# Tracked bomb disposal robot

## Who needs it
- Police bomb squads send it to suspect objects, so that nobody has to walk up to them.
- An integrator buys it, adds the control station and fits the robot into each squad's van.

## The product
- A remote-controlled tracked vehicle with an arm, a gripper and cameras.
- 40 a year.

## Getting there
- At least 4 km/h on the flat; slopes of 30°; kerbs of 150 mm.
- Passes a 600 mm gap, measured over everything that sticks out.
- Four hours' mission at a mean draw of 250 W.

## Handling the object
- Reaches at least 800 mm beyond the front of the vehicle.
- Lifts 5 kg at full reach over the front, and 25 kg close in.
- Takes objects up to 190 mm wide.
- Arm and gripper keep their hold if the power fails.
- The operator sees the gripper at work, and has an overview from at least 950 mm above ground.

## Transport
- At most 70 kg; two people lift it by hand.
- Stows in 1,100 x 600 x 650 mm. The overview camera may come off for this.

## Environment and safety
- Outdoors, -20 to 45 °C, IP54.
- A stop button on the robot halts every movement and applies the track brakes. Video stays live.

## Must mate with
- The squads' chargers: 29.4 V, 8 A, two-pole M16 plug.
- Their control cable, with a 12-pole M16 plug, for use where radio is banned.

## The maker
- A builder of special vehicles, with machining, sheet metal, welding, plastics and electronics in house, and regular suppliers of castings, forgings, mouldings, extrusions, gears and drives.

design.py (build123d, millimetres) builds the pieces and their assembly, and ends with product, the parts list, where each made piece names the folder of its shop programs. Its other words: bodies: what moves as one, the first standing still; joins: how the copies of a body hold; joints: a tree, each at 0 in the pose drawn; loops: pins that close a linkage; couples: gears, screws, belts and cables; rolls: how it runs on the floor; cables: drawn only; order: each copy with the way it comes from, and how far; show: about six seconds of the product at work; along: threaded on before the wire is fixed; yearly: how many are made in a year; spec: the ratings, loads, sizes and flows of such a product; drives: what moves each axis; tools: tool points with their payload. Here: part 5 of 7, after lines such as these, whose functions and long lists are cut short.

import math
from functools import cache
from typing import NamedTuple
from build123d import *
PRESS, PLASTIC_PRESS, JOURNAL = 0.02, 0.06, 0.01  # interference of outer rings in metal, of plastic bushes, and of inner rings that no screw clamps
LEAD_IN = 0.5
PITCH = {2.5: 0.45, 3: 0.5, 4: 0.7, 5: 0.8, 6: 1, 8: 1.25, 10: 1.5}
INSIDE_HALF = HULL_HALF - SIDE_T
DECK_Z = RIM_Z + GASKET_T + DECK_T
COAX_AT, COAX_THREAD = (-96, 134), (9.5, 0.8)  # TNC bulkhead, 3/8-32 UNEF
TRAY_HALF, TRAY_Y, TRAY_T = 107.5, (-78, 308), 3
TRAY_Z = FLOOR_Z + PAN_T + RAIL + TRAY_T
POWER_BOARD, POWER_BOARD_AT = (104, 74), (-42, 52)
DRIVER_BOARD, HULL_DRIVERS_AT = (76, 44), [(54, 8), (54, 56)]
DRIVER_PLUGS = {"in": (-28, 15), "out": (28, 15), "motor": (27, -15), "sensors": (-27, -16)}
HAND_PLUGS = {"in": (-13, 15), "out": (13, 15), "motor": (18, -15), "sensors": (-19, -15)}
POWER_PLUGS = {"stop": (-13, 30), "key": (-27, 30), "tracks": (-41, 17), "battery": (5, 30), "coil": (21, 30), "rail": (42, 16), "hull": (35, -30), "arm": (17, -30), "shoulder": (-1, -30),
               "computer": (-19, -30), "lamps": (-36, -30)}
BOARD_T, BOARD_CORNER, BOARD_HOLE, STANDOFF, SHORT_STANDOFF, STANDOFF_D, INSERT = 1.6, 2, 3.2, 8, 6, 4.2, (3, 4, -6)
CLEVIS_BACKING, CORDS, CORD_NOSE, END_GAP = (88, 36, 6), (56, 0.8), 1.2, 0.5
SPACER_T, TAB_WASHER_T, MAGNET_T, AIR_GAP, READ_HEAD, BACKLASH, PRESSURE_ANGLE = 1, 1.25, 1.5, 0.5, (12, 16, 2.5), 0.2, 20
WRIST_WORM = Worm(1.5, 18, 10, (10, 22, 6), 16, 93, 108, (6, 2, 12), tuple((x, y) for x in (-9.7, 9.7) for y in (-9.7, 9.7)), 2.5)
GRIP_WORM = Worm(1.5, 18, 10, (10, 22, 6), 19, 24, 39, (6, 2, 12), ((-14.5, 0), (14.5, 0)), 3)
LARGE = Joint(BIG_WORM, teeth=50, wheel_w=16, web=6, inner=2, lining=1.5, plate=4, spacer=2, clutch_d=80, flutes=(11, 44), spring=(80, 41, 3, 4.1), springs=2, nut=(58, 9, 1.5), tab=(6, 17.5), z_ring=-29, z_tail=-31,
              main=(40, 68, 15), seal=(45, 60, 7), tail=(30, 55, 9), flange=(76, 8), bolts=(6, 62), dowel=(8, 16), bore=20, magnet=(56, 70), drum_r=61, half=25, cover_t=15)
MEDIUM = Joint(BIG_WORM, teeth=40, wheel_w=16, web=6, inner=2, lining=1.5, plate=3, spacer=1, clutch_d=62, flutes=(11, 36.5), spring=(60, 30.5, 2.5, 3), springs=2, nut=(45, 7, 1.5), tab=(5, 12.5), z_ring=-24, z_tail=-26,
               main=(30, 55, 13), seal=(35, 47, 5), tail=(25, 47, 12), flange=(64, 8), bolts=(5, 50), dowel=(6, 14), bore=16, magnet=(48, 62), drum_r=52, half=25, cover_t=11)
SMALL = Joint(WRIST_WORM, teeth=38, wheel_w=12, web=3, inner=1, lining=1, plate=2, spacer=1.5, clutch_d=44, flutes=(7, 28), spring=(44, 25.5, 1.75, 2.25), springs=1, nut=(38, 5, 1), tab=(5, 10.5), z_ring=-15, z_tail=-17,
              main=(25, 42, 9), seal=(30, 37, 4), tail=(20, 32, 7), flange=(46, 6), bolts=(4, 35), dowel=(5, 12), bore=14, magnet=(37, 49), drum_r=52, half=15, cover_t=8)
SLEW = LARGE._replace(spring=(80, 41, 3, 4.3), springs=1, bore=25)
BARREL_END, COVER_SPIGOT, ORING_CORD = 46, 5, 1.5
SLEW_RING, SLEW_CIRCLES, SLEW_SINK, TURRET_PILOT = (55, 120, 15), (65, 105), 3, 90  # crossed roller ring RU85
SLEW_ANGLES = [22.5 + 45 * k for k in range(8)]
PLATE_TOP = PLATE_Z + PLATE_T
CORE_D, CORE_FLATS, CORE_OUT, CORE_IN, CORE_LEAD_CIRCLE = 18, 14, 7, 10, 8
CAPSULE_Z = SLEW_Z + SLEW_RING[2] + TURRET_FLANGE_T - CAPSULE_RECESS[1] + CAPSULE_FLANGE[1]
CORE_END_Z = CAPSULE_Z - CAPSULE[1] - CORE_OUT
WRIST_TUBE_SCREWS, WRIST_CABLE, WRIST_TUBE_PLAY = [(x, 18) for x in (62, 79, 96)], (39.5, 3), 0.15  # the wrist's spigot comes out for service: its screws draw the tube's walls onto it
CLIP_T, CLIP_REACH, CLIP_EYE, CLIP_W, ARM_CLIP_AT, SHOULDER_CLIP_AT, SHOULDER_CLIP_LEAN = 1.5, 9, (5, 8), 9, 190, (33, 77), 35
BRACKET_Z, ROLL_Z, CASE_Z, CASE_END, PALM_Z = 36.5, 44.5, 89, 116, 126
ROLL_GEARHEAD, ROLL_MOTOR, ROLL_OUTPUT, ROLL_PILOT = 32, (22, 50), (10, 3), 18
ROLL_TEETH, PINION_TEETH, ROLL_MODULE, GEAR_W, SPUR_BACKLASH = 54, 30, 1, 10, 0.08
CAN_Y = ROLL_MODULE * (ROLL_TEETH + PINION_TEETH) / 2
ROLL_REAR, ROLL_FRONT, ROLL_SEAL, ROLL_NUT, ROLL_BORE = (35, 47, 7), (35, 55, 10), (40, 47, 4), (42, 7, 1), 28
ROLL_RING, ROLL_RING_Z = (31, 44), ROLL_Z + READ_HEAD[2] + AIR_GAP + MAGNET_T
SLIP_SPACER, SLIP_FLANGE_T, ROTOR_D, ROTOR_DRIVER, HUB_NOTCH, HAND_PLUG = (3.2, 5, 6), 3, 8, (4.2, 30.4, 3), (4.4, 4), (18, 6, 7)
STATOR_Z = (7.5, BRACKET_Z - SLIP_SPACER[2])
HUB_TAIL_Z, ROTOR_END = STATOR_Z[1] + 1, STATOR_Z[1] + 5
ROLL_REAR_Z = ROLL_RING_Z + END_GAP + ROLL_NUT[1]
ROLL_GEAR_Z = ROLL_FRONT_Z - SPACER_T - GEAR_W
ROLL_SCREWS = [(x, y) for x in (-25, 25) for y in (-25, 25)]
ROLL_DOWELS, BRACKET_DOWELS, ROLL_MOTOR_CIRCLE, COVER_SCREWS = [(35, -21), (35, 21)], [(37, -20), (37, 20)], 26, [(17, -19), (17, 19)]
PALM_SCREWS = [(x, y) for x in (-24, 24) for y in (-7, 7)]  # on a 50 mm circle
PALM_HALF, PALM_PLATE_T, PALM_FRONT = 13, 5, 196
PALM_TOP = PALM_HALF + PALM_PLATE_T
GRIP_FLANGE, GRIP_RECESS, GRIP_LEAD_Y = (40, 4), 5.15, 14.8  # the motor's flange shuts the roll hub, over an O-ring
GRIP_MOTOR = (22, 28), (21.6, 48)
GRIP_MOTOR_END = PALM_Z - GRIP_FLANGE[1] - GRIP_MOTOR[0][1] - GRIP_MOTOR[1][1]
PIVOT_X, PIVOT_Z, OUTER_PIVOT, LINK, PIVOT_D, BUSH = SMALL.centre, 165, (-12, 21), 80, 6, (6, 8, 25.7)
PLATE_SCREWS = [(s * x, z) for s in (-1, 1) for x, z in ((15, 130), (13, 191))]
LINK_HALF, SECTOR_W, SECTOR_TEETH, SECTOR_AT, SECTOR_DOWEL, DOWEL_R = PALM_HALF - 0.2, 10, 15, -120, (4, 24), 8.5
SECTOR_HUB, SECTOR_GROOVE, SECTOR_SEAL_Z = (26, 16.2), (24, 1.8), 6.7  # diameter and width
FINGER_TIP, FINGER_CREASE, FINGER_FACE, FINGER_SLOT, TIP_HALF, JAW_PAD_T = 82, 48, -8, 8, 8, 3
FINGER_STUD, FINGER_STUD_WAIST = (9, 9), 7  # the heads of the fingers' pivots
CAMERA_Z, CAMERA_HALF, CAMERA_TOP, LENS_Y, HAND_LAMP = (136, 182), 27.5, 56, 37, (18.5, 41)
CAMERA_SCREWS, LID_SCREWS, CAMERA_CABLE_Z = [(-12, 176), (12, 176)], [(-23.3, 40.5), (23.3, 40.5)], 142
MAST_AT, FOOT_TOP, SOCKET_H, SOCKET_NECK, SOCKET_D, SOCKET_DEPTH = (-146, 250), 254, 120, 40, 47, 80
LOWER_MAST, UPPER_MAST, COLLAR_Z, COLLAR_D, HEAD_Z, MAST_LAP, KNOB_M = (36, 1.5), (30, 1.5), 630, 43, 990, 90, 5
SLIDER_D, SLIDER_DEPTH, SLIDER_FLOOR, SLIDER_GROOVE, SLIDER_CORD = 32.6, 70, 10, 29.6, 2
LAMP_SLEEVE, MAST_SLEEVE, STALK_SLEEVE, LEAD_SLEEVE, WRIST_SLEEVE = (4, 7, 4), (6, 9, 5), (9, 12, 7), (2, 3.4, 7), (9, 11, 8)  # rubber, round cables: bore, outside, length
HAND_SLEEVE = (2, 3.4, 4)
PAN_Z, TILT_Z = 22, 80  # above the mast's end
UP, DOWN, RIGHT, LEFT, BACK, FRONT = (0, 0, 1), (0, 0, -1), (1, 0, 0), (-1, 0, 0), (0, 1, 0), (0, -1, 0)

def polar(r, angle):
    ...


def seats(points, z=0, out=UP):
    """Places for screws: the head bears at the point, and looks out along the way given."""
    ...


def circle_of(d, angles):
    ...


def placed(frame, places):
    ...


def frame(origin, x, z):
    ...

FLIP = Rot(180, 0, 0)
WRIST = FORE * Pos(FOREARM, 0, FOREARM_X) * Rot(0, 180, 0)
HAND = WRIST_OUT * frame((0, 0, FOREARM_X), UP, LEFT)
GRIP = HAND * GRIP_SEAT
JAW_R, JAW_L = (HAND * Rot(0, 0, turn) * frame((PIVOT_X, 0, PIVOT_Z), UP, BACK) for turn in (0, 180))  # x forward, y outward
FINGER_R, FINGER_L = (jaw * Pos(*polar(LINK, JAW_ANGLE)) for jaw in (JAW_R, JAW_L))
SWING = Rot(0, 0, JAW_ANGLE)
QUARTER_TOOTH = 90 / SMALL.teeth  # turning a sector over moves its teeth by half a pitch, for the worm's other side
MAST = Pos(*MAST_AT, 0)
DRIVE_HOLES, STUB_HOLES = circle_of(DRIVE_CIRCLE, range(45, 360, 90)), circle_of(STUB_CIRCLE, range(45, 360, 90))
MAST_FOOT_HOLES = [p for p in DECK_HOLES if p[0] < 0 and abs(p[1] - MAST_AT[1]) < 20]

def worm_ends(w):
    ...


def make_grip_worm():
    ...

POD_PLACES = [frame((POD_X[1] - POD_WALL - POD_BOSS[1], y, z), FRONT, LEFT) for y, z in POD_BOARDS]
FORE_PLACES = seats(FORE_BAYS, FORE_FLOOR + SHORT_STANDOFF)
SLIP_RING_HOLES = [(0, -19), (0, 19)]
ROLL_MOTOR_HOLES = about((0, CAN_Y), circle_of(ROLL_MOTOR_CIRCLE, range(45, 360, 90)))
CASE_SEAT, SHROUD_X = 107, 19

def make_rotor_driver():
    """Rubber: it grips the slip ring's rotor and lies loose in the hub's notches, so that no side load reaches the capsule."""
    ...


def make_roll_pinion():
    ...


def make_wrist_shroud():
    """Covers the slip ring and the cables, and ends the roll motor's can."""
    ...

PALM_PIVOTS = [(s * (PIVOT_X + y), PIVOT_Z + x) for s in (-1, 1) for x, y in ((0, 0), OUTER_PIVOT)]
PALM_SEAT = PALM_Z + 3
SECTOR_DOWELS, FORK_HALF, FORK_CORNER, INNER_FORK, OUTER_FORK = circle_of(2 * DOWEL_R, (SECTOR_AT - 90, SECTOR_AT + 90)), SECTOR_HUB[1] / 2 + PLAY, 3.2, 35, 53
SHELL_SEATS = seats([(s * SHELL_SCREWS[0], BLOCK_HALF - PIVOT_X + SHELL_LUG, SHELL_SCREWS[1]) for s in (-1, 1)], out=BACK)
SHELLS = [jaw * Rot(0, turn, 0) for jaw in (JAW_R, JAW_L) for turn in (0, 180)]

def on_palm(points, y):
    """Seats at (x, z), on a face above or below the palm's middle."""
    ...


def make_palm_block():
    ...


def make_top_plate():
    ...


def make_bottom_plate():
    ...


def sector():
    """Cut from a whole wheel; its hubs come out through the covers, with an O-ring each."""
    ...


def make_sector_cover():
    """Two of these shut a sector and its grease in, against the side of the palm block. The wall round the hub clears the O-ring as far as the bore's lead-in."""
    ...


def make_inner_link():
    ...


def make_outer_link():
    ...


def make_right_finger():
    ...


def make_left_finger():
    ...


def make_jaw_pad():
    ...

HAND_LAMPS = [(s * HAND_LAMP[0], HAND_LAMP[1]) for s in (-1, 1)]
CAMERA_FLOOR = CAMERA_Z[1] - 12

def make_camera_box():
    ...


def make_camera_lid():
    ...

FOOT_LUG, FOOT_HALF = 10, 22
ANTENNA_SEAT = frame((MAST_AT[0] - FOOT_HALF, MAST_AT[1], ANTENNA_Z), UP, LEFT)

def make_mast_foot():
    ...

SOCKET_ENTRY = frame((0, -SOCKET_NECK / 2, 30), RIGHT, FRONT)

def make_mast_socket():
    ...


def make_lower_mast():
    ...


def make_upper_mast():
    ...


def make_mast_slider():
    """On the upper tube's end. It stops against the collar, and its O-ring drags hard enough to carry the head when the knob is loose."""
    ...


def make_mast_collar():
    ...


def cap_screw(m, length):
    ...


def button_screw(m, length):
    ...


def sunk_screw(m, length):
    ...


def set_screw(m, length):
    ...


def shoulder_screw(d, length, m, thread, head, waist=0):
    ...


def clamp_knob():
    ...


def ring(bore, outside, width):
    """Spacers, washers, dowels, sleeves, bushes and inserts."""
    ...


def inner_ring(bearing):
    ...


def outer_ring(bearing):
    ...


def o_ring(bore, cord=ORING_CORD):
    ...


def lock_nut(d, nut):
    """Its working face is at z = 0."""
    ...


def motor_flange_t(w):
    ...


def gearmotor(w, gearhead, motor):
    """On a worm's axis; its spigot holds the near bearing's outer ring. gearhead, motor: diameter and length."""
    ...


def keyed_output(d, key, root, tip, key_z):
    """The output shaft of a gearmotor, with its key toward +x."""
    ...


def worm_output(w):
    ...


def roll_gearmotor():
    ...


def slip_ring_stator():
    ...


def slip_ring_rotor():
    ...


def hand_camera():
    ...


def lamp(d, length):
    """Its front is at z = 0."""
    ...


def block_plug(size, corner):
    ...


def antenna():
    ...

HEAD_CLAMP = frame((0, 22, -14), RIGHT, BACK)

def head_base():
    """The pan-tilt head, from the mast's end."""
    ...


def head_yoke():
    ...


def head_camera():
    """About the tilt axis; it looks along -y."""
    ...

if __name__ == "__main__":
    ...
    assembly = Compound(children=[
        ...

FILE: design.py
        HAND * Pos(0, 0, ROLL_REAR_Z) * outer_ring(ROLL_REAR),  # Roll rear bearing outer-1
        HAND * Pos(0, CAN_Y, 0) * keyed_output(*ROLL_OUTPUT, CASE_Z - 8.8, ROLL_GEAR_Z + GEAR_W, (ROLL_GEAR_Z, ROLL_GEAR_Z + GEAR_W - LEAD_IN)),  # Roll gearmotor shaft-1
        HAND * Pos(0, CAN_Y, 0) * roll_gearmotor(),  # Roll gearmotor-1
        *[p * sunk_screw(3, 8) for p in placed(HAND, seats(ROLL_MOTOR_HOLES, CASE_Z))],  # Roll motor screw
        HAND * Pos(0, CAN_Y, ROLL_GEAR_Z) * make_roll_pinion(),  # Roll pinion-1
        HAND * Pos(0, 0, ROLL_REAR_Z) * lock_nut(ROLL_REAR[0], ROLL_NUT),  # Roll nut-1
        HAND * Pos(0, 0, ROLL_RING_Z - MAGNET_T) * ring(*ROLL_RING, MAGNET_T),  # Roll encoder ring-1
        *[p * cap_screw(4, 70) for p in placed(HAND, seats(ROLL_SCREWS, CASE_SEAT))],  # Roll screw
        HAND * slip_ring_rotor(),  # Slip ring rotor-1
        HAND * slip_ring_stator(),  # Slip ring stator-1

        HAND * Pos(0, 0, HUB_TAIL_Z + END_GAP) * make_rotor_driver(),  # Rotor driver-1
        *[p * ring(*SLIP_SPACER) for p in placed(HAND, seats(SLIP_RING_HOLES, STATOR_Z[1]))],  # Slip ring spacer
        *[p * cap_screw(3, 16) for p in placed(HAND, seats(SLIP_RING_HOLES, STATOR_Z[1] - SLIP_FLANGE_T, DOWN))],  # Slip ring screw
        HAND * make_wrist_shroud(),  # Wrist shroud-1
        *[p * button_screw(3, 35) for p in placed(HAND, seats([(SHROUD_X, y, z) for z, y in COVER_SCREWS], out=RIGHT))],  # Shroud screw
        HAND * make_palm_block(),  # Palm block-1
        GRIP * Pos(0, 0, worm_ends(GRIP_WORM)[0]) * inner_ring(WRIST_WORM.bearing),  # Small worm bearing inner-3
        GRIP * Pos(0, 0, worm_ends(GRIP_WORM)[0]) * outer_ring(WRIST_WORM.bearing),  # Small worm bearing outer-3
        GRIP * make_grip_worm(),  # Grip worm-1
        GRIP * Pos(0, 0, GRIP_WORM.near) * inner_ring(WRIST_WORM.bearing),  # Small worm bearing inner-4
        GRIP * Pos(0, 0, GRIP_WORM.near) * outer_ring(WRIST_WORM.bearing),  # Small worm bearing outer-4
        GRIP * gearmotor(GRIP_WORM, *GRIP_MOTOR),  # Grip gearmotor-1
        GRIP * worm_output(GRIP_WORM),  # Grip gearmotor shaft-1
        *[p * sunk_screw(3, 10) for p in placed(GRIP, seats(GRIP_WORM.screws, GRIP_WORM.motor_face + motor_flange_t(GRIP_WORM)))],  # Grip motor screw
        HAND * Pos(0, 0, GRIP_MOTOR_END) * FLIP * block_plug(HAND_PLUG, 1),  # Hand plug-1
        HAND * Pos(0, GRIP_LEAD_Y, PALM_Z - GRIP_FLANGE[1]) * ring(*HAND_SLEEVE),  # Hand sleeve-1
        HAND * Pos(0, 0, PALM_Z - GRIP_RECESS + ORING_CORD / 2) * o_ring(GRIP_FLANGE[0] - 2 * ORING_CORD),  # Grip O-ring-1
        *[p * cap_screw(5, 12) for p in placed(HAND, seats(PALM_SCREWS, PALM_SEAT))],  # Palm screw
        *[p * make_sector_cover() for p in SHELLS],  # Sector cover
        *[shell * p * button_screw(2.5, 8) for shell in SHELLS for p in SHELL_SEATS],  # Sector cover screw
        HAND * make_bottom_plate(),  # Bottom plate-1
        *[p * button_screw(4, 10) for p in placed(HAND, on_palm(PLATE_SCREWS, -PALM_TOP))],  # Plate screw
        JAW_R * SWING * make_inner_link(),  # Inner link-1
        JAW_R * SWING * Rot(0, 0, SECTOR_AT + QUARTER_TOOTH) * sector(),  # Sector-1
        *[p * ring(BUSH[0], BUSH[1] + PLASTIC_PRESS, BUSH[2]) for p in placed(JAW_R * SWING, seats([(0, 0), (LINK, 0)], -BUSH[2] / 2))],  # Pivot bush
        *[p * ring(0, *SECTOR_DOWEL) for p in placed(JAW_R * SWING, seats(SECTOR_DOWELS, -SECTOR_DOWEL[1] / 2))],  # Sector dowel
        *[JAW_R * Pos(0, 0, s * SECTOR_SEAL_Z) * o_ring(SECTOR_GROOVE[0]) for s in (-1, 1)],  # Sector O-ring
        JAW_R * Pos(*OUTER_PIVOT) * SWING * make_outer_link(),  # Outer link-1
        *[p * ring(BUSH[0], BUSH[1] + PLASTIC_PRESS, BUSH[2]) for p in placed(JAW_R * Pos(*OUTER_PIVOT) * SWING, seats([(0, 0), (LINK, 0)], -BUSH[2] / 2))],  # Pivot bush
        FINGER_R * make_right_finger(),  # Right finger-1
        FINGER_R * Pos(0, FINGER_FACE, 0) * Plane.XZ.location * make_jaw_pad(),  # Jaw pad-1
        *[p * shoulder_screw(PIVOT_D, PALM_TOP + PALM_HALF, 5, PALM_PLATE_T, FINGER_STUD, FINGER_STUD_WAIST) for p in placed(FINGER_R, seats([(0, 0), OUTER_PIVOT], PALM_TOP))],  # Finger pivot
        JAW_L * SWING * make_inner_link(),  # Inner link-2
        JAW_L * SWING * Rot(0, 0, SECTOR_AT) * FLIP * Rot(0, 0, QUARTER_TOOTH) * sector(),  # Sector-2
        *[p * ring(BUSH[0], BUSH[1] + PLASTIC_PRESS, BUSH[2]) for p in placed(JAW_L * SWING, seats([(0, 0), (LINK, 0)], -BUSH[2] / 2))],  # Pivot bush
        *[p * ring(0, *SECTOR_DOWEL) for p in placed(JAW_L * SWING, seats(SECTOR_DOWELS, -SECTOR_DOWEL[1] / 2))],  # Sector dowel
        *[JAW_L * Pos(0, 0, s * SECTOR_SEAL_Z) * o_ring(SECTOR_GROOVE[0]) for s in (-1, 1)],  # Sector O-ring
        JAW_L * Pos(*OUTER_PIVOT) * SWING * make_outer_link(),  # Outer link-2
        *[p * ring(BUSH[0], BUSH[1] + PLASTIC_PRESS, BUSH[2]) for p in placed(JAW_L * Pos(*OUTER_PIVOT) * SWING, seats([(0, 0), (LINK, 0)], -BUSH[2] / 2))],  # Pivot bush
        FINGER_L * make_left_finger(),  # Left finger-1
        FINGER_L * Pos(0, FINGER_FACE, 0) * Plane.XZ.location * make_jaw_pad(),  # Jaw pad-2
        *[p * shoulder_screw(PIVOT_D, PALM_TOP + PALM_HALF, 5, PALM_PLATE_T, FINGER_STUD, FINGER_STUD_WAIST) for p in placed(FINGER_L, seats([(0, 0), OUTER_PIVOT], -PALM_TOP, DOWN))],  # Finger pivot
        HAND * make_camera_box(),  # Camera box-1
        HAND * Pos(0, LENS_Y, CAMERA_FLOOR) * hand_camera(),  # Hand camera-1
        HAND * Pos(0, LENS_Y, CAMERA_Z[1] - 2) * ring(0, 20, 2),  # Camera window-1
        *[p * lamp(12, 9) for p in placed(HAND, seats(HAND_LAMPS, CAMERA_Z[1]))],  # Hand lamp
        HAND * Pos(0, 0, CAMERA_Z[0] - 2) * make_camera_lid(),  # Camera lid-1
        *[p * button_screw(3, 8) for p in placed(HAND, seats(LID_SCREWS, CAMERA_Z[0] - 2, DOWN))],  # Lid screw
        HAND * make_top_plate(),  # Top plate-1
        *[p * sunk_screw(4, 12) for p in placed(HAND, seats([(x, PALM_HALF, z) for x, z in CAMERA_SCREWS], out=FRONT))],  # Camera screw
        *[p * button_screw(4, 10) for p in placed(HAND, on_palm(PLATE_SCREWS, PALM_TOP))],  # Plate screw
        *[p * shoulder_screw(PIVOT_D, PALM_TOP + PALM_HALF, 5, PALM_PLATE_T, (9, 2.2)) for p in placed(HAND, on_palm(PALM_PIVOTS, PALM_TOP))],  # Palm pivot
        Location() * make_mast_foot(),  # Mast foot-1
        *[p * cap_screw(5, 25) for p in seats(MAST_FOOT_HOLES, DECK_Z + FOOT_LUG)],  # Mast foot screw
        MAST * Pos(0, 0, FOOT_TOP) * make_mast_socket(),  # Mast socket-1
        MAST * Pos(0, 0, FOOT_TOP) * SOCKET_ENTRY * FLIP * ring(*MAST_SLEEVE),  # Mast sleeve-1
        MAST * Pos(0, 0, FOOT_TOP + 12) * cap_screw(10, 30),  # Socket screw-1
        ANTENNA_SEAT * antenna(),  # Antenna-1
        MAST * make_lower_mast(),  # Lower mast-1
        MAST * Pos(0, 0, COLLAR_Z) * make_mast_collar(),  # Mast collar-1
        MAST * frame((0, LOWER_MAST[0] / 2, FOOT_TOP + SOCKET_H - 20), RIGHT, BACK) * clamp_knob(),  # Clamp knob-1
        MAST * make_upper_mast(),  # Upper mast-1
        MAST * Pos(0, 0, COLLAR_Z - MAST_LAP) * make_mast_slider(),  # Mast slider-1
        MAST * Pos(0, 0, COLLAR_Z - MAST_LAP - SLIDER_FLOOR / 2) * o_ring(SLIDER_GROOVE, SLIDER_CORD),  # Mast O-ring-1
        MAST * frame((0, UPPER_MAST[0] / 2, COLLAR_Z + 10), RIGHT, BACK) * clamp_knob(),  # Clamp knob-2
        MAST * Pos(0, 0, HEAD_Z) * head_base(),  # Head base-1
        MAST * Pos(0, 0, HEAD_Z) * head_yoke(),  # Head yoke-1
        MAST * Pos(0, 0, HEAD_Z + TILT_Z) * head_camera(),  # Head camera-1
        MAST * Pos(0, 0, HEAD_Z) * HEAD_CLAMP * set_screw(6, 6),  # Head set screw-1
    ])


# ================================================================ product
BLACK, GREEN, PLASTIC, RUBBER, STEEL, DARK_STEEL = "#26272c paint", "#5d6840 paint", "black plastic", "black rubber", "steel", "blackened steel"


def made(folder, material, finish=None, **more):
    return {"folder": folder, "material": material, **({"finish": finish} if finish else {}), **more}


def bought(name, **more):
    return {"bought": name, **more}


def thread(male, d, pitch, z0, z1, at=(0, 0)):
    return {"male": male, "d": d, "pitch": pitch, "from": [*at, z0], "to": [*at, z1]}


def copies(name, first, last):
    return [f"{name}-{k}" for k in range(first, last + 1)]


def clutch(size, j, k=1, spring=None):
    """What goes onto a joint's shaft behind its main bearing, in that order."""
    pack = lambda n: [f"{size} {piece}-{n}" for piece in ("clutch plate", "lining", "inner plate")]
    return [f"{size} spacer-{k}", *pack(2 * k - 1), f"{size} wheel-{k}", *pack(2 * k)[::-1], *copies(f"{spring or size} disc spring", 1, j.springs), f"{size} tab washer-{k}", f"{size} clutch nut-{k}"]


def tail(size, k=1):
    """What follows when the clutch is set."""
    return [f"{size} encoder ring-{k}", f"{size} shim-{k}"]


def spot(place, *point):
    return [round(v, 4) for v in (place * Pos(*point or (0, 0, 0))).position]


def along(place, way):
    return [round(v, 6) for v in (place * Pos(*way)).position - place.position]


def put(names, way=None, travel=0, **more):
    return {"put": names, **({"from": list(way), "travel": travel} if way else {}), **more}


def hinge(name, on, moves, place, way=UP, **more):
    return {"name": name, "type": "hinge", "on": on, "moves": moves, "at": spot(place), "axis": along(place, way), **more}


def drive(joint, motor, rated, peak, speed, brake=True):
    return {"joint": joint, "by": motor, "rated": rated, "peak": peak, "speed": speed, "brake": brake}


def motor_pair(name, k=1):
    return [f"{name} gearmotor-{k}", f"{name} gearmotor shaft-{k}"]


def cable(d, *legs, finish=RUBBER, bend=0):
    """Along legs (body, frame, corners ...), straight between the corners and rounded at each."""
    corners = [(body, (place * Pos(*p)).position) for body, place, *points in legs for p in points]
    runs = [b - a for (_, a), (_, b) in zip(corners, corners[1:])]
    turns = [math.tan(math.radians(a.get_angle(b)) / 2) for a, b in zip(runs, runs[1:])]
    room = [run.length / (a + b + 1e-6) for run, a, b in zip(runs, [0, *turns], [*turns, 0])]
    through = [(*corners[0], runs[0])]
    for (body, p), a, b, turn, *fits in zip(corners[1:], runs, runs[1:], turns, room, room[1:]):
        cut = turn * min(bend or 3.6 * d, 0.98 * min(fits))
        through += [(body, p - a.normalized() * cut, a), (body, p + b.normalized() * cut, b)] if cut > 0.2 else [(body, p, b)]
    return {"d": d, "finish": finish, "through": [[body, [round(v, 2) for v in p], [round(v, 4) for v in way.normalized()]] for body, p, way in [*through, (*corners[-1], runs[-1])]]}


def hull(*corners):
    return "hull", Location(), *corners


def plug(board, name, *heights):
    """Corners over a board's plug; a board is its place and its plugs. In a tall plug the cores go on down to the contacts."""
    place, plugs = board
    return [spot(place, *plugs[name], BOARD_T + (CONTACT_H if h == PLUG_H else h)) for h in heights]


def read_head_lead(j):
    """From a read head through the cover, into the hollow of the cap."""
    return [(j.head_r + 3, 0, z) for z in (j.z_floor, j.z_duct)]


PLUG_H, LOW_PLUG_H, CONTACT_H, RED = 18, 10, 8, "red rubber"  # mated: Micro-Fit and XT; JST
CASE_LEAD_Z, CORE_LOOP = CAPSULE_Z - PLATE_TOP, (54, -26, 11)
POWER = Pos(*POWER_BOARD_AT, TRAY_Z - TRAY_T + STANDOFF), POWER_PLUGS
LIFT_DRIVER, TURRET_DRIVER, SHOULDER_DRIVER, ELBOW_DRIVER = ((p, DRIVER_PLUGS) for p in seats(HULL_DRIVERS_AT, TRAY_Z - TRAY_T + STANDOFF) + POD_PLACES)
GRIP_DRIVER, ROLL_DRIVER, WRIST_DRIVER = ((p, HAND_PLUGS) for p in FORE_PLACES)


def through_wrist(x, y):
    """A flat cable's way from the forearm's tube, round the cap and through the wrist's shaft."""
    return "forearm", WRIST, (205, 3 + y, x - 8), (125, 3 + y, x - 2), (WRIST_CABLE[0] + x, 3 + y, x - 2), (WRIST_CABLE[0] + x, 3 + y, SMALL.z_duct), (x, y, SMALL.z_duct), (x, y, 0)


def service_coil(r):
    """A spare turn in the forearm's hub, which lets the wrist's drive out as far as the trunk's plug."""
    return [(*polar(r - 13, 195), 66), *[(*polar(r, 135 - 45 * k), 71 - 2 * k) for k in range(9)]]


def core_lead(angle, wider, z):
    """From the core of the turret's slip ring round a spare loop, which lets the lead be plugged in before the deck is lowered."""
    at, (x, front, back) = polar(CORE_LEAD_CIRCLE / 2, angle), CORE_LOOP
    return [(*at, CORE_END_Z), (*at, z - 5), (30 - wider / 3, front - wider, z - 5), (x + wider, front - wider, z), (x + wider, back + wider, z)]


def through_clip(body, clip, *xs):
    return body, clip, *[(x, CLIP_REACH, CLIP_EYE[1] / 2) for x in xs]


product = {
    "name": "Tracked bomb disposal robot",
    "yearly": 40,
    # The wheels' bearings are sealed on both sides. Every screw and the roll hub's nut have a patch of medium-strength thread lock, which also seals the threads that go through a wall.
    "pieces": {
        "Hull side": made("hull_side", "aluminium 5052-H32", GREEN),
        "Belly pan": made("belly_pan", "aluminium 5052-H32", GREEN),
        "Clevis backing": made("clevis_backing", "aluminium 5052-H32", GREEN),
        "Hull rim": made("hull_rim", "aluminium 5052-H32", GREEN),
        "Tray rail": made("tray_rail", "aluminium 6061-T6", GREEN),
        "Deck": made("deck", "aluminium 6061-T6", GREEN),
        "Hatch": made("hatch", "aluminium 5052-H32", GREEN),
        "Mast foot": made("mast_foot", "aluminium 6061-T6", GREEN),
        "Handle": made("handle", "mild steel S235", GREEN),
        "Handle flange": made("handle_flange", "mild steel S235", GREEN),
        "Deck gasket": made("deck_gasket", "foam", "black foam"),
        "Hatch gasket": made("hatch_gasket", "foam", "black foam"),
        "Pod gasket": made("pod_gasket", "foam", "black foam"),
        "Pod lid gasket": made("pod_lid_gasket", "foam", "black foam"),
        "Jaw pad": made("jaw_pad", "rubber EPDM", "#55565a rubber"),
        "Rotor driver": made("rotor_driver", "rubber EPDM", RUBBER),
        "Battery pad": made("battery_pad", "foam", "dark grey foam"),
        "Tray": made("tray", "aluminium 5052-H32", "aluminium"),
        "Track": made("track", "rubber", "#b5ac80 rubber"),
        "Wheel disc": made("wheel_disc", "acetal (POM)", "#3a3e38 plastic"),
        "Front wheel": made("front_wheel", "aluminium 6061-T6", "#3a3e38 anodised aluminium"),
        "Track guide": made("track_guide", "acetal (POM)", "#3a3e38 plastic"),
        "Lamp housing": made("lamp_housing", "aluminium 6061-T6", BLACK),
        "Clevis": made("clevis", "aluminium 6061-T6", BLACK),
        "Drive hub": made("drive_hub", "aluminium 6061-T6", BLACK),
        "Idler hub": made("idler_hub", "aluminium 6061-T6", BLACK),
        "Drive housing": made("drive_housing", "aluminium 6061-T6", BLACK),
        "Axle cap": made("axle_cap", "aluminium 6061-T6", BLACK),
        "Lift arm": made("lift_arm", "aluminium 6061-T6", BLACK),
        "Rod bracket": made("rod_bracket", "aluminium 6061-T6", BLACK),
        "Turret housing": made("turret_housing", "aluminium 6061-T6", BLACK),
        "Shoulder housing": made("shoulder_housing", "aluminium 6061-T6", BLACK),
        "Elbow housing": made("elbow_housing", "aluminium 6061-T6", BLACK),
        "Wrist housing": made("wrist_housing", "aluminium 6061-T6", BLACK),
        "Large cover": made("large_cover", "aluminium 6061-T6", BLACK),
        "Elbow cover": made("elbow_cover", "aluminium 6061-T6", BLACK),
        "Wrist cover": made("wrist_cover", "aluminium 6061-T6", BLACK),
        "Hub cap": made("hub_cap", "aluminium 6061-T6", BLACK),
        "Turret plate": made("turret_plate", "aluminium 6061-T6", BLACK),
        "Arm root": made("arm_root", "aluminium 6061-T6", BLACK),
        "Upper arm tube": made("upper_arm_tube", "aluminium 6061-T6", BLACK),
        "Forearm hub": made("forearm_hub", "aluminium 6061-T6", BLACK),
        "Forearm tube": made("forearm_tube", "aluminium 6061-T6", BLACK),
        "Driver rail": made("driver_rail", "aluminium 5052-H32", "aluminium"),
        "Elbow cap": made("elbow_cap", "aluminium 6061-T6", BLACK),
        "Roll housing": made("roll_housing", "aluminium 6061-T6", BLACK),
        "Gear case": made("gear_case", "aluminium 6061-T6", BLACK),
        "Roll sleeve": made("roll_sleeve", "alloy steel 42CrMo4", "zinc steel"),
        "Top plate": made("top_plate", "aluminium 6061-T6", BLACK),
        "Bottom plate": made("bottom_plate", "aluminium 6061-T6", BLACK),
        "Sector cover": made("sector_cover", "aluminium 6061-T6", BLACK),
        "Camera box": made("camera_box", "aluminium 6061-T6", BLACK),
        "Camera lid": made("camera_lid", "aluminium 6061-T6", BLACK),
        "Mast socket": made("mast_socket", "aluminium 6061-T6", BLACK),
        "Lower mast": made("lower_mast", "aluminium 6061-T6", BLACK),
        "Upper mast": made("upper_mast", "aluminium 6061-T6", BLACK),
        "Mast slider": made("mast_slider", "aluminium 6061-T6", "aluminium"),
        "Mast collar": made("mast_collar", "aluminium 6061-T6", BLACK),
        "Wrist bracket": made("wrist_bracket", "aluminium 6061-T6", BLACK),
        "Front axle": made("front_axle", "aluminium 7075-T6", BLACK),
        "Axle spacer": made("axle_spacer", "aluminium 6061-T6", BLACK),
        "Crossbar": made("crossbar", "aluminium 7075-T6", BLACK),
        "Palm block": made("palm_block", "aluminium 7075-T6", BLACK),
        "Inner link": made("inner_link", "aluminium 7075-T6", BLACK),
        "Outer link": made("outer_link", "aluminium 7075-T6", BLACK),
        "Right finger": made("right_finger", "aluminium 7075-T6", BLACK),
        "Left finger": made("left_finger", "aluminium 7075-T6", BLACK),
        "Drive shaft": made("drive_shaft", "alloy steel 42CrMo4", "zinc steel"),
        "Stub axle": made("stub_axle", "alloy steel 42CrMo4", "zinc steel"),
        "Turret shaft": made("turret_shaft", "alloy steel 42CrMo4", "zinc steel", threads=[thread(True, SLEW.main[0], SLEW.nut[2], SLEW.z_ring, SLEW.z_thread)]),
        "Shoulder shaft": made("shoulder_shaft", "alloy steel 42CrMo4", "zinc steel", threads=[thread(True, LARGE.main[0], LARGE.nut[2], LARGE.z_ring, LARGE.z_thread)]),
        "Elbow shaft": made("elbow_shaft", "alloy steel 42CrMo4", "zinc steel", threads=[thread(True, MEDIUM.main[0], MEDIUM.nut[2], MEDIUM.z_ring, MEDIUM.z_thread)]),
        "Wrist shaft": made("wrist_shaft", "alloy steel 42CrMo4", "zinc steel", threads=[thread(True, SMALL.main[0], SMALL.nut[2], SMALL.z_ring, SMALL.z_thread)]),
        "Roll hub": made("roll_hub", "alloy steel 42CrMo4", "zinc steel", threads=[thread(True, ROLL_REAR[0], ROLL_NUT[2], ROLL_RING_Z, ROLL_REAR_Z + 1)]),
        "Worm": made("worm", "alloy steel 42CrMo4", STEEL),
        "Wrist worm": made("wrist_worm", "alloy steel 42CrMo4", STEEL),
        "Grip worm": made("grip_worm", "alloy steel 42CrMo4", STEEL),
        "Roll gear": made("roll_gear", "case-hardening steel 16MnCr5", STEEL),
        "Roll pinion": made("roll_pinion", "case-hardening steel 16MnCr5", STEEL),
        "Large clutch plate": made("large_clutch_plate", "steel C45", STEEL),
        "Large inner plate": made("large_inner_plate", "steel C45", STEEL),
        "Large lining": made("large_lining", "phosphor bronze", "bronze"),
        "Elbow clutch plate": made("elbow_clutch_plate", "steel C45", STEEL),
        "Elbow inner plate": made("elbow_inner_plate", "steel C45", STEEL),
        "Elbow lining": made("elbow_lining", "phosphor bronze", "bronze"),
        "Wrist clutch plate": made("wrist_clutch_plate", "steel C45", STEEL),
        "Wrist inner plate": made("wrist_inner_plate", "steel C45", STEEL),
        "Wrist lining": made("wrist_lining", "phosphor bronze", "bronze"),
        "Pod": made("pod", "PA12", PLASTIC),
        "Pod lid": made("pod_lid", "PA12", PLASTIC),
        "Slip ring stay": made("slip_ring_stay", "PA12", PLASTIC),
        "Battery cradle": made("battery_cradle", "PA12", PLASTIC),
        "Wrist shroud": made("wrist_shroud", "PA12", PLASTIC),
        "Joint driver": made("joint_driver", "FR4"),
        "Hand driver": made("hand_driver", "FR4"),
        "Power board": made("power_board", "FR4"),
        # The shop's hobber cuts no throat: the wheels are a gear maker's stock sizes, which it bores and recesses to order.
        "Large wheel": bought("throated worm wheel CuSn12, module 2, 50 teeth, for a 24 mm worm", grams=595, finish="bronze", material="phosphor bronze"),
        "Elbow wheel": bought("throated worm wheel CuSn12, module 2, 40 teeth, for a 24 mm worm", grams=400, finish="bronze", material="phosphor bronze"),
        "Wrist wheel": bought("throated worm wheel CuSn12, module 1.5, 38 teeth, for an 18 mm worm", grams=130, finish="bronze", material="phosphor bronze"),
        "Sector": bought("throated worm wheel sector CuSn12, module 1.5, 15 of 38 teeth, for an 18 mm worm, with grooved hubs", grams=133, finish="bronze", material="phosphor bronze"),
        "Deck screw": bought("ISO7380 M5x16 thread lock", finish=DARK_STEEL),
        "Hatch screw": bought("ISO7380 M4x12 thread lock", finish=DARK_STEEL),
        "Mast foot screw": bought("ISO4762 M5x25 thread lock", finish=DARK_STEEL),
        "Tray screw": bought("ISO4762 M4x12 thread lock", finish=DARK_STEEL),
        "Module screw": bought("ISO4762 M3x6 thread lock", finish=DARK_STEEL),
        "Board screw": bought("ISO4762 M3x8 thread lock", finish=DARK_STEEL),
        "Lamp screw": bought("ISO4762 M4x12 thread lock", finish=DARK_STEEL),
        "Clevis screw": bought("ISO4762 M5x16 thread lock", finish=DARK_STEEL),
        "Handle screw": bought("ISO4762 M8x25 thread lock", finish=DARK_STEEL),
        "Handle washer": bought("ISO7089 M8"),
        "Cradle screw": bought("ISO4762 M3x20 thread lock", finish=DARK_STEEL),
        "Guide screw": bought("ISO4762 M6x20 thread lock", finish=DARK_STEEL),
        "Drive screw": bought("ISO4762 M5x20 thread lock", finish=DARK_STEEL),
        "Stub screw": bought("ISO4762 M5x14 thread lock", finish=DARK_STEEL),
        "Disc screw": bought("ISO4762 M5x16 thread lock", finish=DARK_STEEL),
        "Axle screw": bought("ISO7380 M8x20 thread lock", finish=DARK_STEEL),
        "Front wheel screw": bought("ISO7380 M6x16 thread lock", finish=DARK_STEEL),
        "Crossbar screw": bought("ISO7380 M8x25 thread lock", finish=DARK_STEEL),
        "Tension screw": bought("ISO4762 M5x30 thread lock", finish=DARK_STEEL),
        "Bracket set screw": bought("ISO4026 M6x8 thread lock", finish=DARK_STEEL),
        "Slew ring screw": bought("ISO4762 M5x25 thread lock", finish=DARK_STEEL),
        "Turret plate screw": bought("ISO10642 M5x20 thread lock", finish=DARK_STEEL),
        "Capsule screw": bought("ISO4762 M3x8 thread lock", finish=DARK_STEEL),
        "Stay screw": bought("ISO4762 M3x10 thread lock", finish=DARK_STEEL),
        "Cover screw": bought("ISO4762 M3x10 thread lock", finish=DARK_STEEL),
        "Cap screw": bought("ISO10642 M3x12 thread lock", finish=DARK_STEEL),
        "Wrist cap screw": bought("ISO10642 M3x25 thread lock", finish=DARK_STEEL),
        "Read head screw": bought("ISO4762 M2.5x5 thread lock", finish=DARK_STEEL),
        "Motor screw": bought("ISO4762 M4x14 thread lock", finish=DARK_STEEL),
        "Grip motor screw": bought("ISO10642 M3x10 thread lock", finish=DARK_STEEL),
        "Wrist motor screw": bought("ISO4762 M2.5x8 thread lock", finish=DARK_STEEL),
        "Shoulder foot screw": bought("ISO4762 M6x25 thread lock", finish=DARK_STEEL),
        "Root screw": bought("ISO4762 M6x20 thread lock", finish=DARK_STEEL),
        "Upper arm screw": bought("ISO7380 M5x12 thread lock", finish=DARK_STEEL),
        "Hub screw": bought("ISO4762 M5x16 thread lock", finish=DARK_STEEL),
        "Forearm screw": bought("ISO7380 M4x8 thread lock", finish=DARK_STEEL),
        "Hand driver screw": bought("ISO4762 M3x6 thread lock", finish=DARK_STEEL),
        "Wrist spigot screw": bought("ISO7380 M5x10 thread lock", finish=DARK_STEEL),
        "Rail screw": bought("ISO7380 M3x8 thread lock", finish=DARK_STEEL),
        "Rail end screw": bought("ISO7380 M3x6 thread lock", finish=DARK_STEEL),
        "Clip screw": bought("ISO7380 M4x8 thread lock", finish=DARK_STEEL),
        "Pod lid screw": bought("ISO7380 M3x10 thread lock", finish=DARK_STEEL),
        "Pod screw": bought("ISO4762 M4x16 thread lock", finish=DARK_STEEL),
        "Turret screw": bought("ISO4762 M4x12 thread lock", finish=DARK_STEEL),
        "Side camera screw": bought("ISO4762 M2.5x8 thread lock", finish=DARK_STEEL),
        "Cheek screw": bought("ISO4762 M4x12 thread lock", finish=DARK_STEEL),
        "Roll screw": bought("ISO4762 M4x70 thread lock", finish=DARK_STEEL),
        "Roll motor screw": bought("ISO10642 M3x8 thread lock", finish=DARK_STEEL),
        "Slip ring screw": bought("ISO4762 M3x16 thread lock", finish=DARK_STEEL),
        "Shroud screw": bought("ISO7380 M3x35 thread lock", finish=DARK_STEEL),
        "Palm screw": bought("ISO4762 M5x12 thread lock", finish=DARK_STEEL),
        "Plate screw": bought("ISO7380 M4x10 thread lock", finish=DARK_STEEL),
        "Sector cover screw": bought("ISO7380 M2.5x8 thread lock", finish=DARK_STEEL),
        "Camera screw": bought("ISO10642 M4x12 thread lock", finish=DARK_STEEL),
        "Lid screw": bought("ISO7380 M3x8 thread lock", finish=DARK_STEEL),
        "Socket screw": bought("ISO4762 M10x30 thread lock", finish=DARK_STEEL),
        "Head set screw": bought("ISO4026 M6x6 thread lock", finish=DARK_STEEL),
        "Standoff": bought("STANDOFF M3x8"),
        "Short standoff": bought("STANDOFF M3x6"),
        "Clinch nut": bought("CLINCH M3"),
        "Pod insert": bought("INSERT M3x6"),
        "Wheel bearing inner": bought("BEARING 6004"),
        "Wheel bearing outer": bought("BEARING 6004"),
        "Front bearing inner": bought("BEARING 6003"),
        "Front bearing outer": bought("BEARING 6003"),
        "Worm bearing inner": bought("angular contact ball bearing 7003 17x35x10", grams=10, finish=STEEL),
        "Worm bearing outer": bought("angular contact ball bearing 7003 17x35x10", grams=30, finish=STEEL),
        "Worm shim": bought("shim ring DIN 988 15x21x1", grams=1.3, finish=STEEL),
        "Small worm bearing inner": bought("sealed angular contact ball bearing 71900-2RS 10x22x6", grams=2, finish=STEEL),
        "Small worm bearing outer": bought("sealed angular contact ball bearing 71900-2RS 10x22x6", grams=8, finish=STEEL),
        "Shoulder bearing inner": bought("ball bearing 6008 40x68x15", grams=48, finish=STEEL),
        "Shoulder bearing outer": bought("ball bearing 6008 40x68x15", grams=142, finish=STEEL),
        "Elbow bearing inner": bought("ball bearing 6006 30x55x13", grams=29, finish=STEEL),
        "Elbow bearing outer": bought("ball bearing 6006 30x55x13", grams=86, finish=STEEL),
        "Wrist bearing inner": bought("ball bearing 6905-2RS 25x42x9", grams=10, finish=STEEL),
        "Wrist bearing outer": bought("ball bearing 6905-2RS 25x42x9", grams=32, finish=STEEL),
        "Large tail bearing inner": bought("ball bearing 16006 30x55x9", grams=22, finish=STEEL),
        "Large tail bearing outer": bought("ball bearing 16006 30x55x9", grams=65, finish=STEEL),
        "Elbow tail bearing inner": bought("BEARING 6005"),
        "Elbow tail bearing outer": bought("BEARING 6005"),
        "Wrist tail bearing inner": bought("BEARING 6804"),
        "Wrist tail bearing outer": bought("BEARING 6804"),
        "Roll rear bearing inner": bought("ball bearing 6807-2RS 35x47x7", grams=7, finish=STEEL),
        "Roll rear bearing outer": bought("ball bearing 6807-2RS 35x47x7", grams=22, finish=STEEL),
        "Roll front bearing inner": bought("ball bearing 6907-2RS 35x55x10", grams=18, finish=STEEL),
        "Roll front bearing outer": bought("ball bearing 6907-2RS 35x55x10", grams=56, finish=STEEL),
        "Large spacer": bought("spacer ring 40x47x2", grams=8, finish=STEEL),
        "Large clutch nut": bought("slotted lock nut KM8 M40x1.5", grams=82, finish=STEEL, threads=[thread(False, LARGE.main[0], LARGE.nut[2], 0, -LARGE.nut[1])]),
        "Large disc spring": bought("disc spring DIN 2093 B80, 80x41x3, 5.3 high when free", grams=87, finish="blackened steel"),
        "Turret disc spring": bought("disc spring DIN 2093 B80, 80x41x3, 5.3 high when free", grams=87, finish="blackened steel"),
        "Large tab washer": bought("tab washer MB8", grams=12, finish=STEEL),
        "Elbow tab washer": bought("tab washer MB6", grams=8, finish=STEEL),
        "Wrist tab washer": bought("tab washer MB5", grams=6, finish=STEEL),
        "Large encoder ring": bought("magnet ring 56x70 of an absolute encoder, 17 bit, on a keyed steel hub for 30 mm", grams=30, finish="dark grey plastic"),
        "Elbow spacer": bought("spacer ring 30x37x1", grams=3, finish=STEEL),
        "Elbow clutch nut": bought("slotted lock nut KM6 M30x1.5", grams=42, finish=STEEL, threads=[thread(False, MEDIUM.main[0], MEDIUM.nut[2], 0, -MEDIUM.nut[1])]),
        "Elbow disc spring": bought("disc spring 60x30.5x2.5, 4.3 high when free", grams=41, finish="blackened steel"),
        "Elbow encoder ring": bought("magnet ring 48x62 of an absolute encoder, 17 bit, on a keyed steel hub for 25 mm", grams=24, finish="dark grey plastic"),
        "Wrist spacer": bought("spacer ring 25x30x1.5", grams=3, finish=STEEL),
        "Wrist clutch nut": bought("slotted lock nut M25x1, 5 high", grams=22, finish=STEEL, threads=[thread(False, SMALL.main[0], SMALL.nut[2], 0, -SMALL.nut[1])]),
        "Wrist disc spring": bought("disc spring 44x25.5x1.75, 3.25 high when free", grams=14, finish="blackened steel"),
        "Wrist encoder ring": bought("magnet ring 37x49 of an absolute encoder, 17 bit, on a keyed steel hub for 20 mm", grams=15, finish="dark grey plastic"),
        "Large shim": bought("laminated shim ring 30x38x1, peeled in steps of 0.05 to about 0.5", grams=1.7, finish="stainless steel"),
        "Elbow shim": bought("laminated shim ring 25x32x1, peeled in steps of 0.05 to about 0.5", grams=1.2, finish="stainless steel"),
        "Wrist shim": bought("laminated shim ring 20x24x1, peeled in steps of 0.05 to about 0.5", grams=0.5, finish="stainless steel"),
        "Roll encoder ring": bought("magnet ring 31x44 of an absolute encoder, 17 bit, on a steel back", grams=7, finish="dark grey plastic"),
        "Read head": bought("absolute encoder read head 3.3 V, SSI", grams=2, finish="green plastic"),

        "Drive seal": bought("radial lip seal 25x42x7 NBR", grams=8, finish=RUBBER, material="rubber NBR"),
        "Shoulder seal": bought("radial lip seal 45x60x7 NBR", grams=8, finish=RUBBER, material="rubber NBR"),
        "Elbow seal": bought("radial lip seal 35x47x5 NBR", grams=8, finish=RUBBER, material="rubber NBR"),
        "Wrist seal": bought("radial lip seal 30x37x4 NBR", grams=8, finish=RUBBER, material="rubber NBR"),
        "Roll seal": bought("radial lip seal 40x47x4 NBR", grams=8, finish=RUBBER, material="rubber NBR"),
        "Large O-ring": bought("ORING 103.7x1.5"),
        "Elbow O-ring": bought("ORING 83.7x1.5"),
        "Grip O-ring": bought("ORING 37x1.5"),
        "Sector O-ring": bought("ORING 24x1.5"),
        "Mast O-ring": bought("ORING 29.6x2"),
        "Conduit seal": bought("V-ring seal VA-20 NBR", grams=2, finish=RUBBER, material="rubber NBR"),
        "Turret gearmotor": bought("DC motor 24 V 70 W with planetary gearhead 26:1, 2.6 N m at 210 rpm, and spring-applied brake", grams=720, finish=BLACK),
        "Turret gearmotor shaft": bought("DC motor 24 V 70 W with planetary gearhead 26:1, 2.6 N m at 210 rpm, and spring-applied brake", grams=20, finish=STEEL),
        "Shoulder gearmotor": bought("sealed DC motor 24 V 150 W with planetary gearhead 74:1, 9 N m at 100 rpm, and spring-applied brake", grams=1080, finish=BLACK),
        "Shoulder gearmotor shaft": bought("sealed DC motor 24 V 150 W with planetary gearhead 74:1, 9 N m at 100 rpm, and spring-applied brake", grams=20, finish=STEEL),
        "Elbow gearmotor": bought("sealed DC motor 24 V 150 W with planetary gearhead 74:1, 9 N m at 100 rpm, and spring-applied brake", grams=1080, finish=BLACK),
        "Elbow gearmotor shaft": bought("sealed DC motor 24 V 150 W with planetary gearhead 74:1, 9 N m at 100 rpm, and spring-applied brake", grams=20, finish=STEEL),
        "Wrist gearmotor": bought("DC motor 24 V 30 W with planetary gearhead 83:1, 1.7 N m at 127 rpm, and spring-applied brake", grams=220, finish=BLACK),
        "Wrist gearmotor shaft": bought("DC motor 24 V 30 W with planetary gearhead 83:1, 1.7 N m at 127 rpm, and spring-applied brake", grams=6, finish=STEEL),
        "Grip gearmotor": bought("DC motor 24 V 30 W with planetary gearhead 83:1, 1.7 N m at 127 rpm, sealed output shaft, and encoder", grams=195, finish=BLACK),
        "Grip gearmotor shaft": bought("DC motor 24 V 30 W with planetary gearhead 83:1, 1.7 N m at 127 rpm, sealed output shaft, and encoder", grams=6, finish=STEEL),
        "Track gearmotor": bought("brushless motor 24 V 300 W with planetary gearhead 22:1, 17 N m at the shaft, encoder and spring-applied brake", grams=2700, finish=BLACK, threads=[thread(False, 5, 0.8, INSIDE_HALF, INSIDE_HALF - 11, p) for p in DRIVE_HOLES]),
        "Track gearmotor shaft": bought("brushless motor 24 V 300 W with planetary gearhead 22:1, 17 N m at the shaft, encoder and spring-applied brake", grams=30, finish=STEEL),
        "Roll gearmotor": bought("DC motor 24 V 15 W with 32 mm planetary gearhead 913:1, 8 N m at 12 rpm, and spring-applied brake", grams=340, finish=BLACK, threads=[thread(False, 3, 0.5, CASE_Z - 4, CASE_Z - 10, (x, y - CAN_Y)) for x, y in ROLL_MOTOR_HOLES]),
        "Roll gearmotor shaft": bought("DC motor 24 V 15 W with 32 mm planetary gearhead 913:1, 8 N m at 12 rpm, and spring-applied brake", grams=14, finish=STEEL),
        "Lift actuator": bought("linear actuator 24 V 40 W, 1500 N, 50 mm stroke, self-locking lead screw, with potentiometer and end switches", grams=720, finish="#34343a paint"),
        "Lift actuator rod": bought("linear actuator 24 V 40 W, 1500 N, 50 mm stroke, self-locking lead screw, with potentiometer and end switches", grams=130, finish="stainless steel"),
        "Slew ring inner": bought("crossed roller bearing RU85UU 55x120x15", grams=370, finish=STEEL, threads=[thread(False, 5, 0.8, SLEW_RING[2], 0, p) for p in circle_of(SLEW_CIRCLES[0], SLEW_ANGLES)]),
        "Slew ring outer": bought("crossed roller bearing RU85UU 55x120x15", grams=630, finish="blackened steel"),
        "Turret slip ring case": bought("capsule slip ring 24.8x86 with rear flange, 8 ways 10 A and 20 ways 2 A, with three 75 ohm video channels, gold contacts, leads to length", grams=90, finish="aluminium"),
        "Turret slip ring core": bought("capsule slip ring 24.8x86 with rear flange, 8 ways 10 A and 20 ways 2 A, with three 75 ohm video channels, gold contacts, leads to length", grams=40, finish=PLASTIC),
        "Slip ring stator": bought("capsule slip ring 22 mm, 12 ways 2 A", grams=14, finish=PLASTIC),
        "Slip ring rotor": bought("capsule slip ring 22 mm, 12 ways 2 A", grams=3, finish=PLASTIC),
        "Slip ring spacer": bought("spacer tube 3.2x5x6", grams=0.5, finish="stainless steel"),
        "Hand plug": bought("keyed latching connector, 12 ways 2 A, socket and plug", grams=1, finish="white plastic"),
        "Head base": bought("pan-tilt servo head on CAN, 24 V 8 W, a worm-geared motor and encoder on each axis, with zoom camera 12 V 2 W", grams=260, finish=BLACK, threads=[{"male": False, "d": 6, "pitch": 1, "from": [0, 22, -14], "to": [0, 16, -14]}]),
        "Head yoke": bought("pan-tilt servo head on CAN, 24 V 8 W, a worm-geared motor and encoder on each axis, with zoom camera 12 V 2 W", grams=300, finish=BLACK),
        "Head camera": bought("pan-tilt servo head on CAN, 24 V 8 W, a worm-geared motor and encoder on each axis, with zoom camera 12 V 2 W", grams=420, finish=BLACK),
        "Bearing spacer": bought("spacer ring 20x26x4", grams=7, finish=STEEL),
        "Drive spacer": bought("spacer ring 20x26x2", grams=3.5, finish=STEEL),
        "Front spacer": bought("spacer tube 17x22x24", grams=28, finish=STEEL),
        "Deck spacer": bought("spacer washer 5.3x9x1.4", grams=0.5, finish="stainless steel"),
        "Hatch spacer": bought("spacer washer 4.3x7x1.4", grams=0.3, finish="stainless steel"),
        "Track cords": bought("endless aramid cord band 1800x56x0.8, rubberised, 20 kN", grams=100, finish="#b5ac80 fabric"),
        "Battery plug": bought("keyed two-pole plug XT90-S, 90 A, anti-spark", grams=15, finish="yellow plastic"),
        "Seal sleeve": bought("hardened inner ring 20x25x8", grams=11, finish=STEEL),
        "Wheel key": bought("parallel key DIN 6885 A 6x6x22", grams=6, finish=STEEL),
        "Roll key": bought("parallel key DIN 6885 A 4x4x10", grams=1, finish=STEEL),
        "Guide washer": bought("washer ISO 7093 M6", grams=3, finish=DARK_STEEL),
        "Lamp sleeve": bought("rubber cable bush 4x7x4", grams=0.1, finish=RUBBER, material="rubber EPDM"),
        "Mast sleeve": bought("rubber cable bush 6x9x5", grams=0.2, finish=RUBBER, material="rubber EPDM"),
        "Stalk sleeve": bought("rubber cable bush 9x12x7", grams=0.4, finish=RUBBER, material="rubber EPDM"),
        "Lead sleeve": bought("rubber cable bush 2x3.4x7", grams=0.06, finish=RUBBER, material="rubber EPDM"),
        "Wrist sleeve": bought("rubber cable bush 9x11x8", grams=0.3, finish=RUBBER, material="rubber EPDM"),
        "Hand sleeve": bought("rubber cable bush 2x3.4x4", grams=0.03, finish=RUBBER, material="rubber EPDM"),
        "Toe sleeve": bought("rubber cable bush 5x7x4", grams=0.1, finish=RUBBER, material="rubber EPDM"),
        "Pod sleeve": bought("rubber cable bush 5x8x6", grams=0.2, finish=RUBBER, material="rubber EPDM"),
        "Camera sleeve": bought("rubber cable bush 3x5x4", grams=0.06, finish=RUBBER, material="rubber EPDM"),
        "Cable clip": bought("P-clip for a 5 mm cable, M4, weatherproof nylon", grams=0.5, finish=PLASTIC),
        "Handle grip": bought("self-adhesive rubber grip tape, wound to 22 mm", grams=28, finish=RUBBER, material="rubber EPDM"),
        "Front washer": bought("washer DIN 440 M6", grams=5, finish=DARK_STEEL),
        "Lift bush": bought("flanged polymer plain bearing 25x28x11", grams=3, finish=PLASTIC, material="acetal (POM)"),
        "Pivot bush": bought("polymer plain bearing 6x8, cut to 25.7", grams=1, finish=PLASTIC, material="acetal (POM)"),
        "Actuator pin": bought("shoulder screw ISO 7379 8x30 M6, thread lock", grams=20, finish=DARK_STEEL, threads=[thread(True, 6, 1, -30.2, -41.2)]),
        "Palm pivot": bought("low-head shoulder screw 6x31 M5, thread lock", grams=9, finish=DARK_STEEL, threads=[thread(True, 5, 0.8, -31, -36)]),
        "Finger pivot": bought("shoulder screw 6x31 M5 with a grooved head, thread lock", grams=11, finish=DARK_STEEL, threads=[thread(True, 5, 0.8, -31, -36)]),
        "Sector dowel": bought("ISO2338 4x24"),
        "Case dowel": bought("ISO2338 4x12"),
        "Shoulder dowel": bought("ISO2338 8x16"),
        "Elbow dowel": bought("ISO2338 6x14"),
        "Wrist dowel": bought("ISO2338 5x12"),
        "Roll spacer": bought("spacer ring 35x41x1", grams=3, finish=STEEL),
        "Roll nut": bought("slotted lock nut M35x1, 7 high, thread lock", grams=22, finish=STEEL, threads=[thread(False, ROLL_REAR[0], ROLL_NUT[2], 0, -ROLL_NUT[1])]),
        "Battery": bought("lithium-ion battery 25.2 V 40 Ah, 60 A, with battery management, protection, thermistor and carrying strap", grams=5600, finish="#2d4a78 plastic"),
        "Computer": bought("embedded computer 12 V 10 W with CAN, inertial sensor, video encoder with four differential inputs, and Ethernet switch", grams=320, finish="aluminium"),
        "Radio": bought("data and video radio 12 V 8 W with antenna socket", grams=180, finish="aluminium"),
        "Track controller": bought("two-channel brushless controller 24 V 2 x 30 A with CAN, a safe-torque-off input, and two brake outputs fed from that input", grams=380, finish=BLACK),
        "Contactor": bought("DC contactor 100 A with an auxiliary make contact, coil 24 V 3 W", grams=180, finish=PLASTIC),
        "Main fuse": bought("fuse block 58 V with four separate fuses: 60 A, 30 A, 10 A and 7.5 A", grams=70, finish="red plastic"),
        "Return diode": bought("Schottky diode module 60 V 60 A on an insulated base", grams=25, finish=PLASTIC),
        "Drive camera": bought("sealed wide-angle camera 12 V 1 W, 75 ohm coax output", grams=55, finish=BLACK),
        "Side camera drive": bought("sealed tilt camera unit: worm-geared servo motor 24 V 2 W with encoder on CAN, and camera 12 V 1 W with 75 ohm coax output", grams=70, finish=BLACK),
        "Side camera": bought("sealed tilt camera unit: worm-geared servo motor 24 V 2 W with encoder on CAN, and camera 12 V 1 W with 75 ohm coax output", grams=110, finish=BLACK),
        "Load sensor": bought("bonded strain-gauge bridge with potted amplifier, 12 V 0.3 W, on CAN", grams=14, finish=PLASTIC),
        "Hand camera": bought("camera module 12 V 1 W with M12 lens, 75 ohm coax output", grams=16, finish=PLASTIC),
        "Camera window": bought("glass window 20x2", grams=2, finish="#14161a glass", material="glass"),
        "Headlamp": bought("sealed LED lamp 12 V 3 W", grams=14, finish="#aab6c8 plastic"),
        "Hand lamp": bought("sealed LED lamp 12 V 1 W", grams=2, finish="#8a8f96 plastic"),
        "Stop button": bought("latching emergency stop button 22 mm, two break contacts", grams=70, finish="#c0281e plastic", threads=[thread(True, 22, 1, 0, -18)]),
        "Panel nut": bought("mounting nut M22x1", grams=2, finish=PLASTIC, threads=[thread(False, 22, 1, 0, 5)]),
        "Main switch": bought("sealed key switch 22 mm 24 V 6 A", grams=55, finish=PLASTIC, threads=[thread(True, 22, 1, 0, -18)]),
        "Tether socket": bought("sealed circular socket M16, 12 poles, with cap", grams=30, finish="#4d5440 paint", threads=[thread(True, 16, 1.5, 0, -14)]),
        "Charging socket": bought("sealed keyed circular socket M16, 2 poles 10 A, with cap", grams=30, finish="#4d5440 paint", threads=[thread(True, 16, 1.5, 0, -14)]),
        "Coax socket": bought("sealed TNC bulkhead socket and plug, 50 ohm", grams=25, finish="nickel", threads=[thread(True, *COAX_THREAD, 0, -13)]),
        "Coax nut": bought("bulkhead nut 3/8-32", grams=2, finish="nickel", threads=[thread(False, *COAX_THREAD, 0, 3)]),
        "Mast plug": bought("sealed circular connector M16, 7 poles and one coax, socket and plug", grams=55, finish="stainless steel", threads=[thread(True, 16, 1.5, 0, -14)]),
        "Vent": bought("membrane pressure vent M12", grams=4, finish=PLASTIC, threads=[thread(True, 12, 1.5, 0, -10)]),
        "Arm plug": bought("screened right-angle circular connector M12, 8 poles, socket and plug", grams=45, finish="brass", threads=[thread(True, 12, 1, 0, -7)]),
        "Gland": bought("GLAND M12"),
        "Grommet": bought("rubber grommet 10x14 for 3 mm walls", grams=1, finish=RUBBER, material="rubber EPDM"),
        "Antenna": bought("swivel whip antenna 50 ohm on an insulated base, with M6 stud and side coax lead", grams=30, finish=PLASTIC, threads=[thread(True, 6, 1, 0, -8)]),
        "Clamp knob": bought("star knob screw M5x10 with nylon tip", grams=12, finish=PLASTIC, threads=[thread(True, KNOB_M, PITCH[KNOB_M], 10, 0)]),
    },
    "bodies": {
        "hull": ["Belly pan-1"],
        "left drive": [*copies("Wheel bearing inner", 1, 2), "Drive spacer-1", "Drive shaft-1", "Seal sleeve-1", "Wheel key-1", "Track gearmotor shaft-1", "Drive hub-1",
            *copies("Wheel disc", 1, 2), *copies("Disc screw", 1, 8), "Axle cap-1", "Axle screw-1"],
        "right drive": [*copies("Wheel bearing inner", 3, 4), "Drive spacer-2", "Drive shaft-2", "Seal sleeve-2", "Wheel key-2", "Track gearmotor shaft-2", "Drive hub-2",
            *copies("Wheel disc", 5, 6), *copies("Disc screw", 17, 24), "Axle cap-3", "Axle screw-3"],
        "lift frame": [*copies("Lift arm", 1, 2), *copies("Lift bush", 1, 2), "Rod bracket-1", "Crossbar-1", "Front axle-1", "Bracket set screw-1", *copies("Crossbar screw", 1, 2),
            *copies("Tension screw", 1, 2), "Actuator pin-2", *copies("Front bearing inner", 1, 4), *copies("Front spacer", 1, 2), *copies("Front washer", 1, 2),
            *copies("Front wheel screw", 1, 2), *copies("Axle spacer", 1, 2)],
        "actuator": ["Lift actuator-1"],
        "actuator rod": ["Lift actuator rod-1"],
        "left middle wheel": ["Idler hub-1", *copies("Wheel bearing outer", 5, 6), *copies("Wheel disc", 3, 4), *copies("Disc screw", 9, 16)],
        "left front wheel": ["Front wheel-1", *copies("Front bearing outer", 1, 2)],
        "right middle wheel": ["Idler hub-2", *copies("Wheel bearing outer", 7, 8), *copies("Wheel disc", 7, 8), *copies("Disc screw", 25, 32)],
        "right front wheel": ["Front wheel-2", *copies("Front bearing outer", 3, 4)],
        "turret": ["Slew ring inner-1", "Turret shaft-1", "Turret plate-1", *copies("Turret plate screw", 1, 8), *clutch("Large", SLEW, 1, "Turret"), *tail("Large"), "Large tail bearing inner-1", "Drive camera-1",
            *copies("Pod insert", 1, 10), *copies("Joint driver", 3, 4), *copies("Board screw", 9, 12), *copies("Turret screw", 1, 2), "Pod gasket-1", "Pod-1", *copies("Pod screw", 1, 2),
            "Pod lid-1", "Pod lid gasket-1", *copies("Pod lid screw", 1, 6), "Conduit seal-1", "Toe sleeve-1", "Camera sleeve-1", "Cable clip-1", "Clip screw-1",
            "Pod sleeve-1", *copies("Cable clip", 3, 4), *copies("Clip screw", 3, 4), "Turret slip ring case-1", *copies("Capsule screw", 1, 3),
            "Shoulder housing-1", *copies("Worm bearing outer", 3, 4), "Shoulder bearing outer-1", "Shoulder seal-1", "Large cover-2", "Large tail bearing outer-2",
            "Lead sleeve-2", "Read head-2", *copies("Read head screw", 3, 4), "Large O-ring-2", *copies("Cover screw", 6, 10), "Hub cap-1", *copies("Cap screw", 1, 4),
            *copies("Shoulder foot screw", 1, 4), "Shoulder gearmotor-1", *copies("Motor screw", 5, 8)],
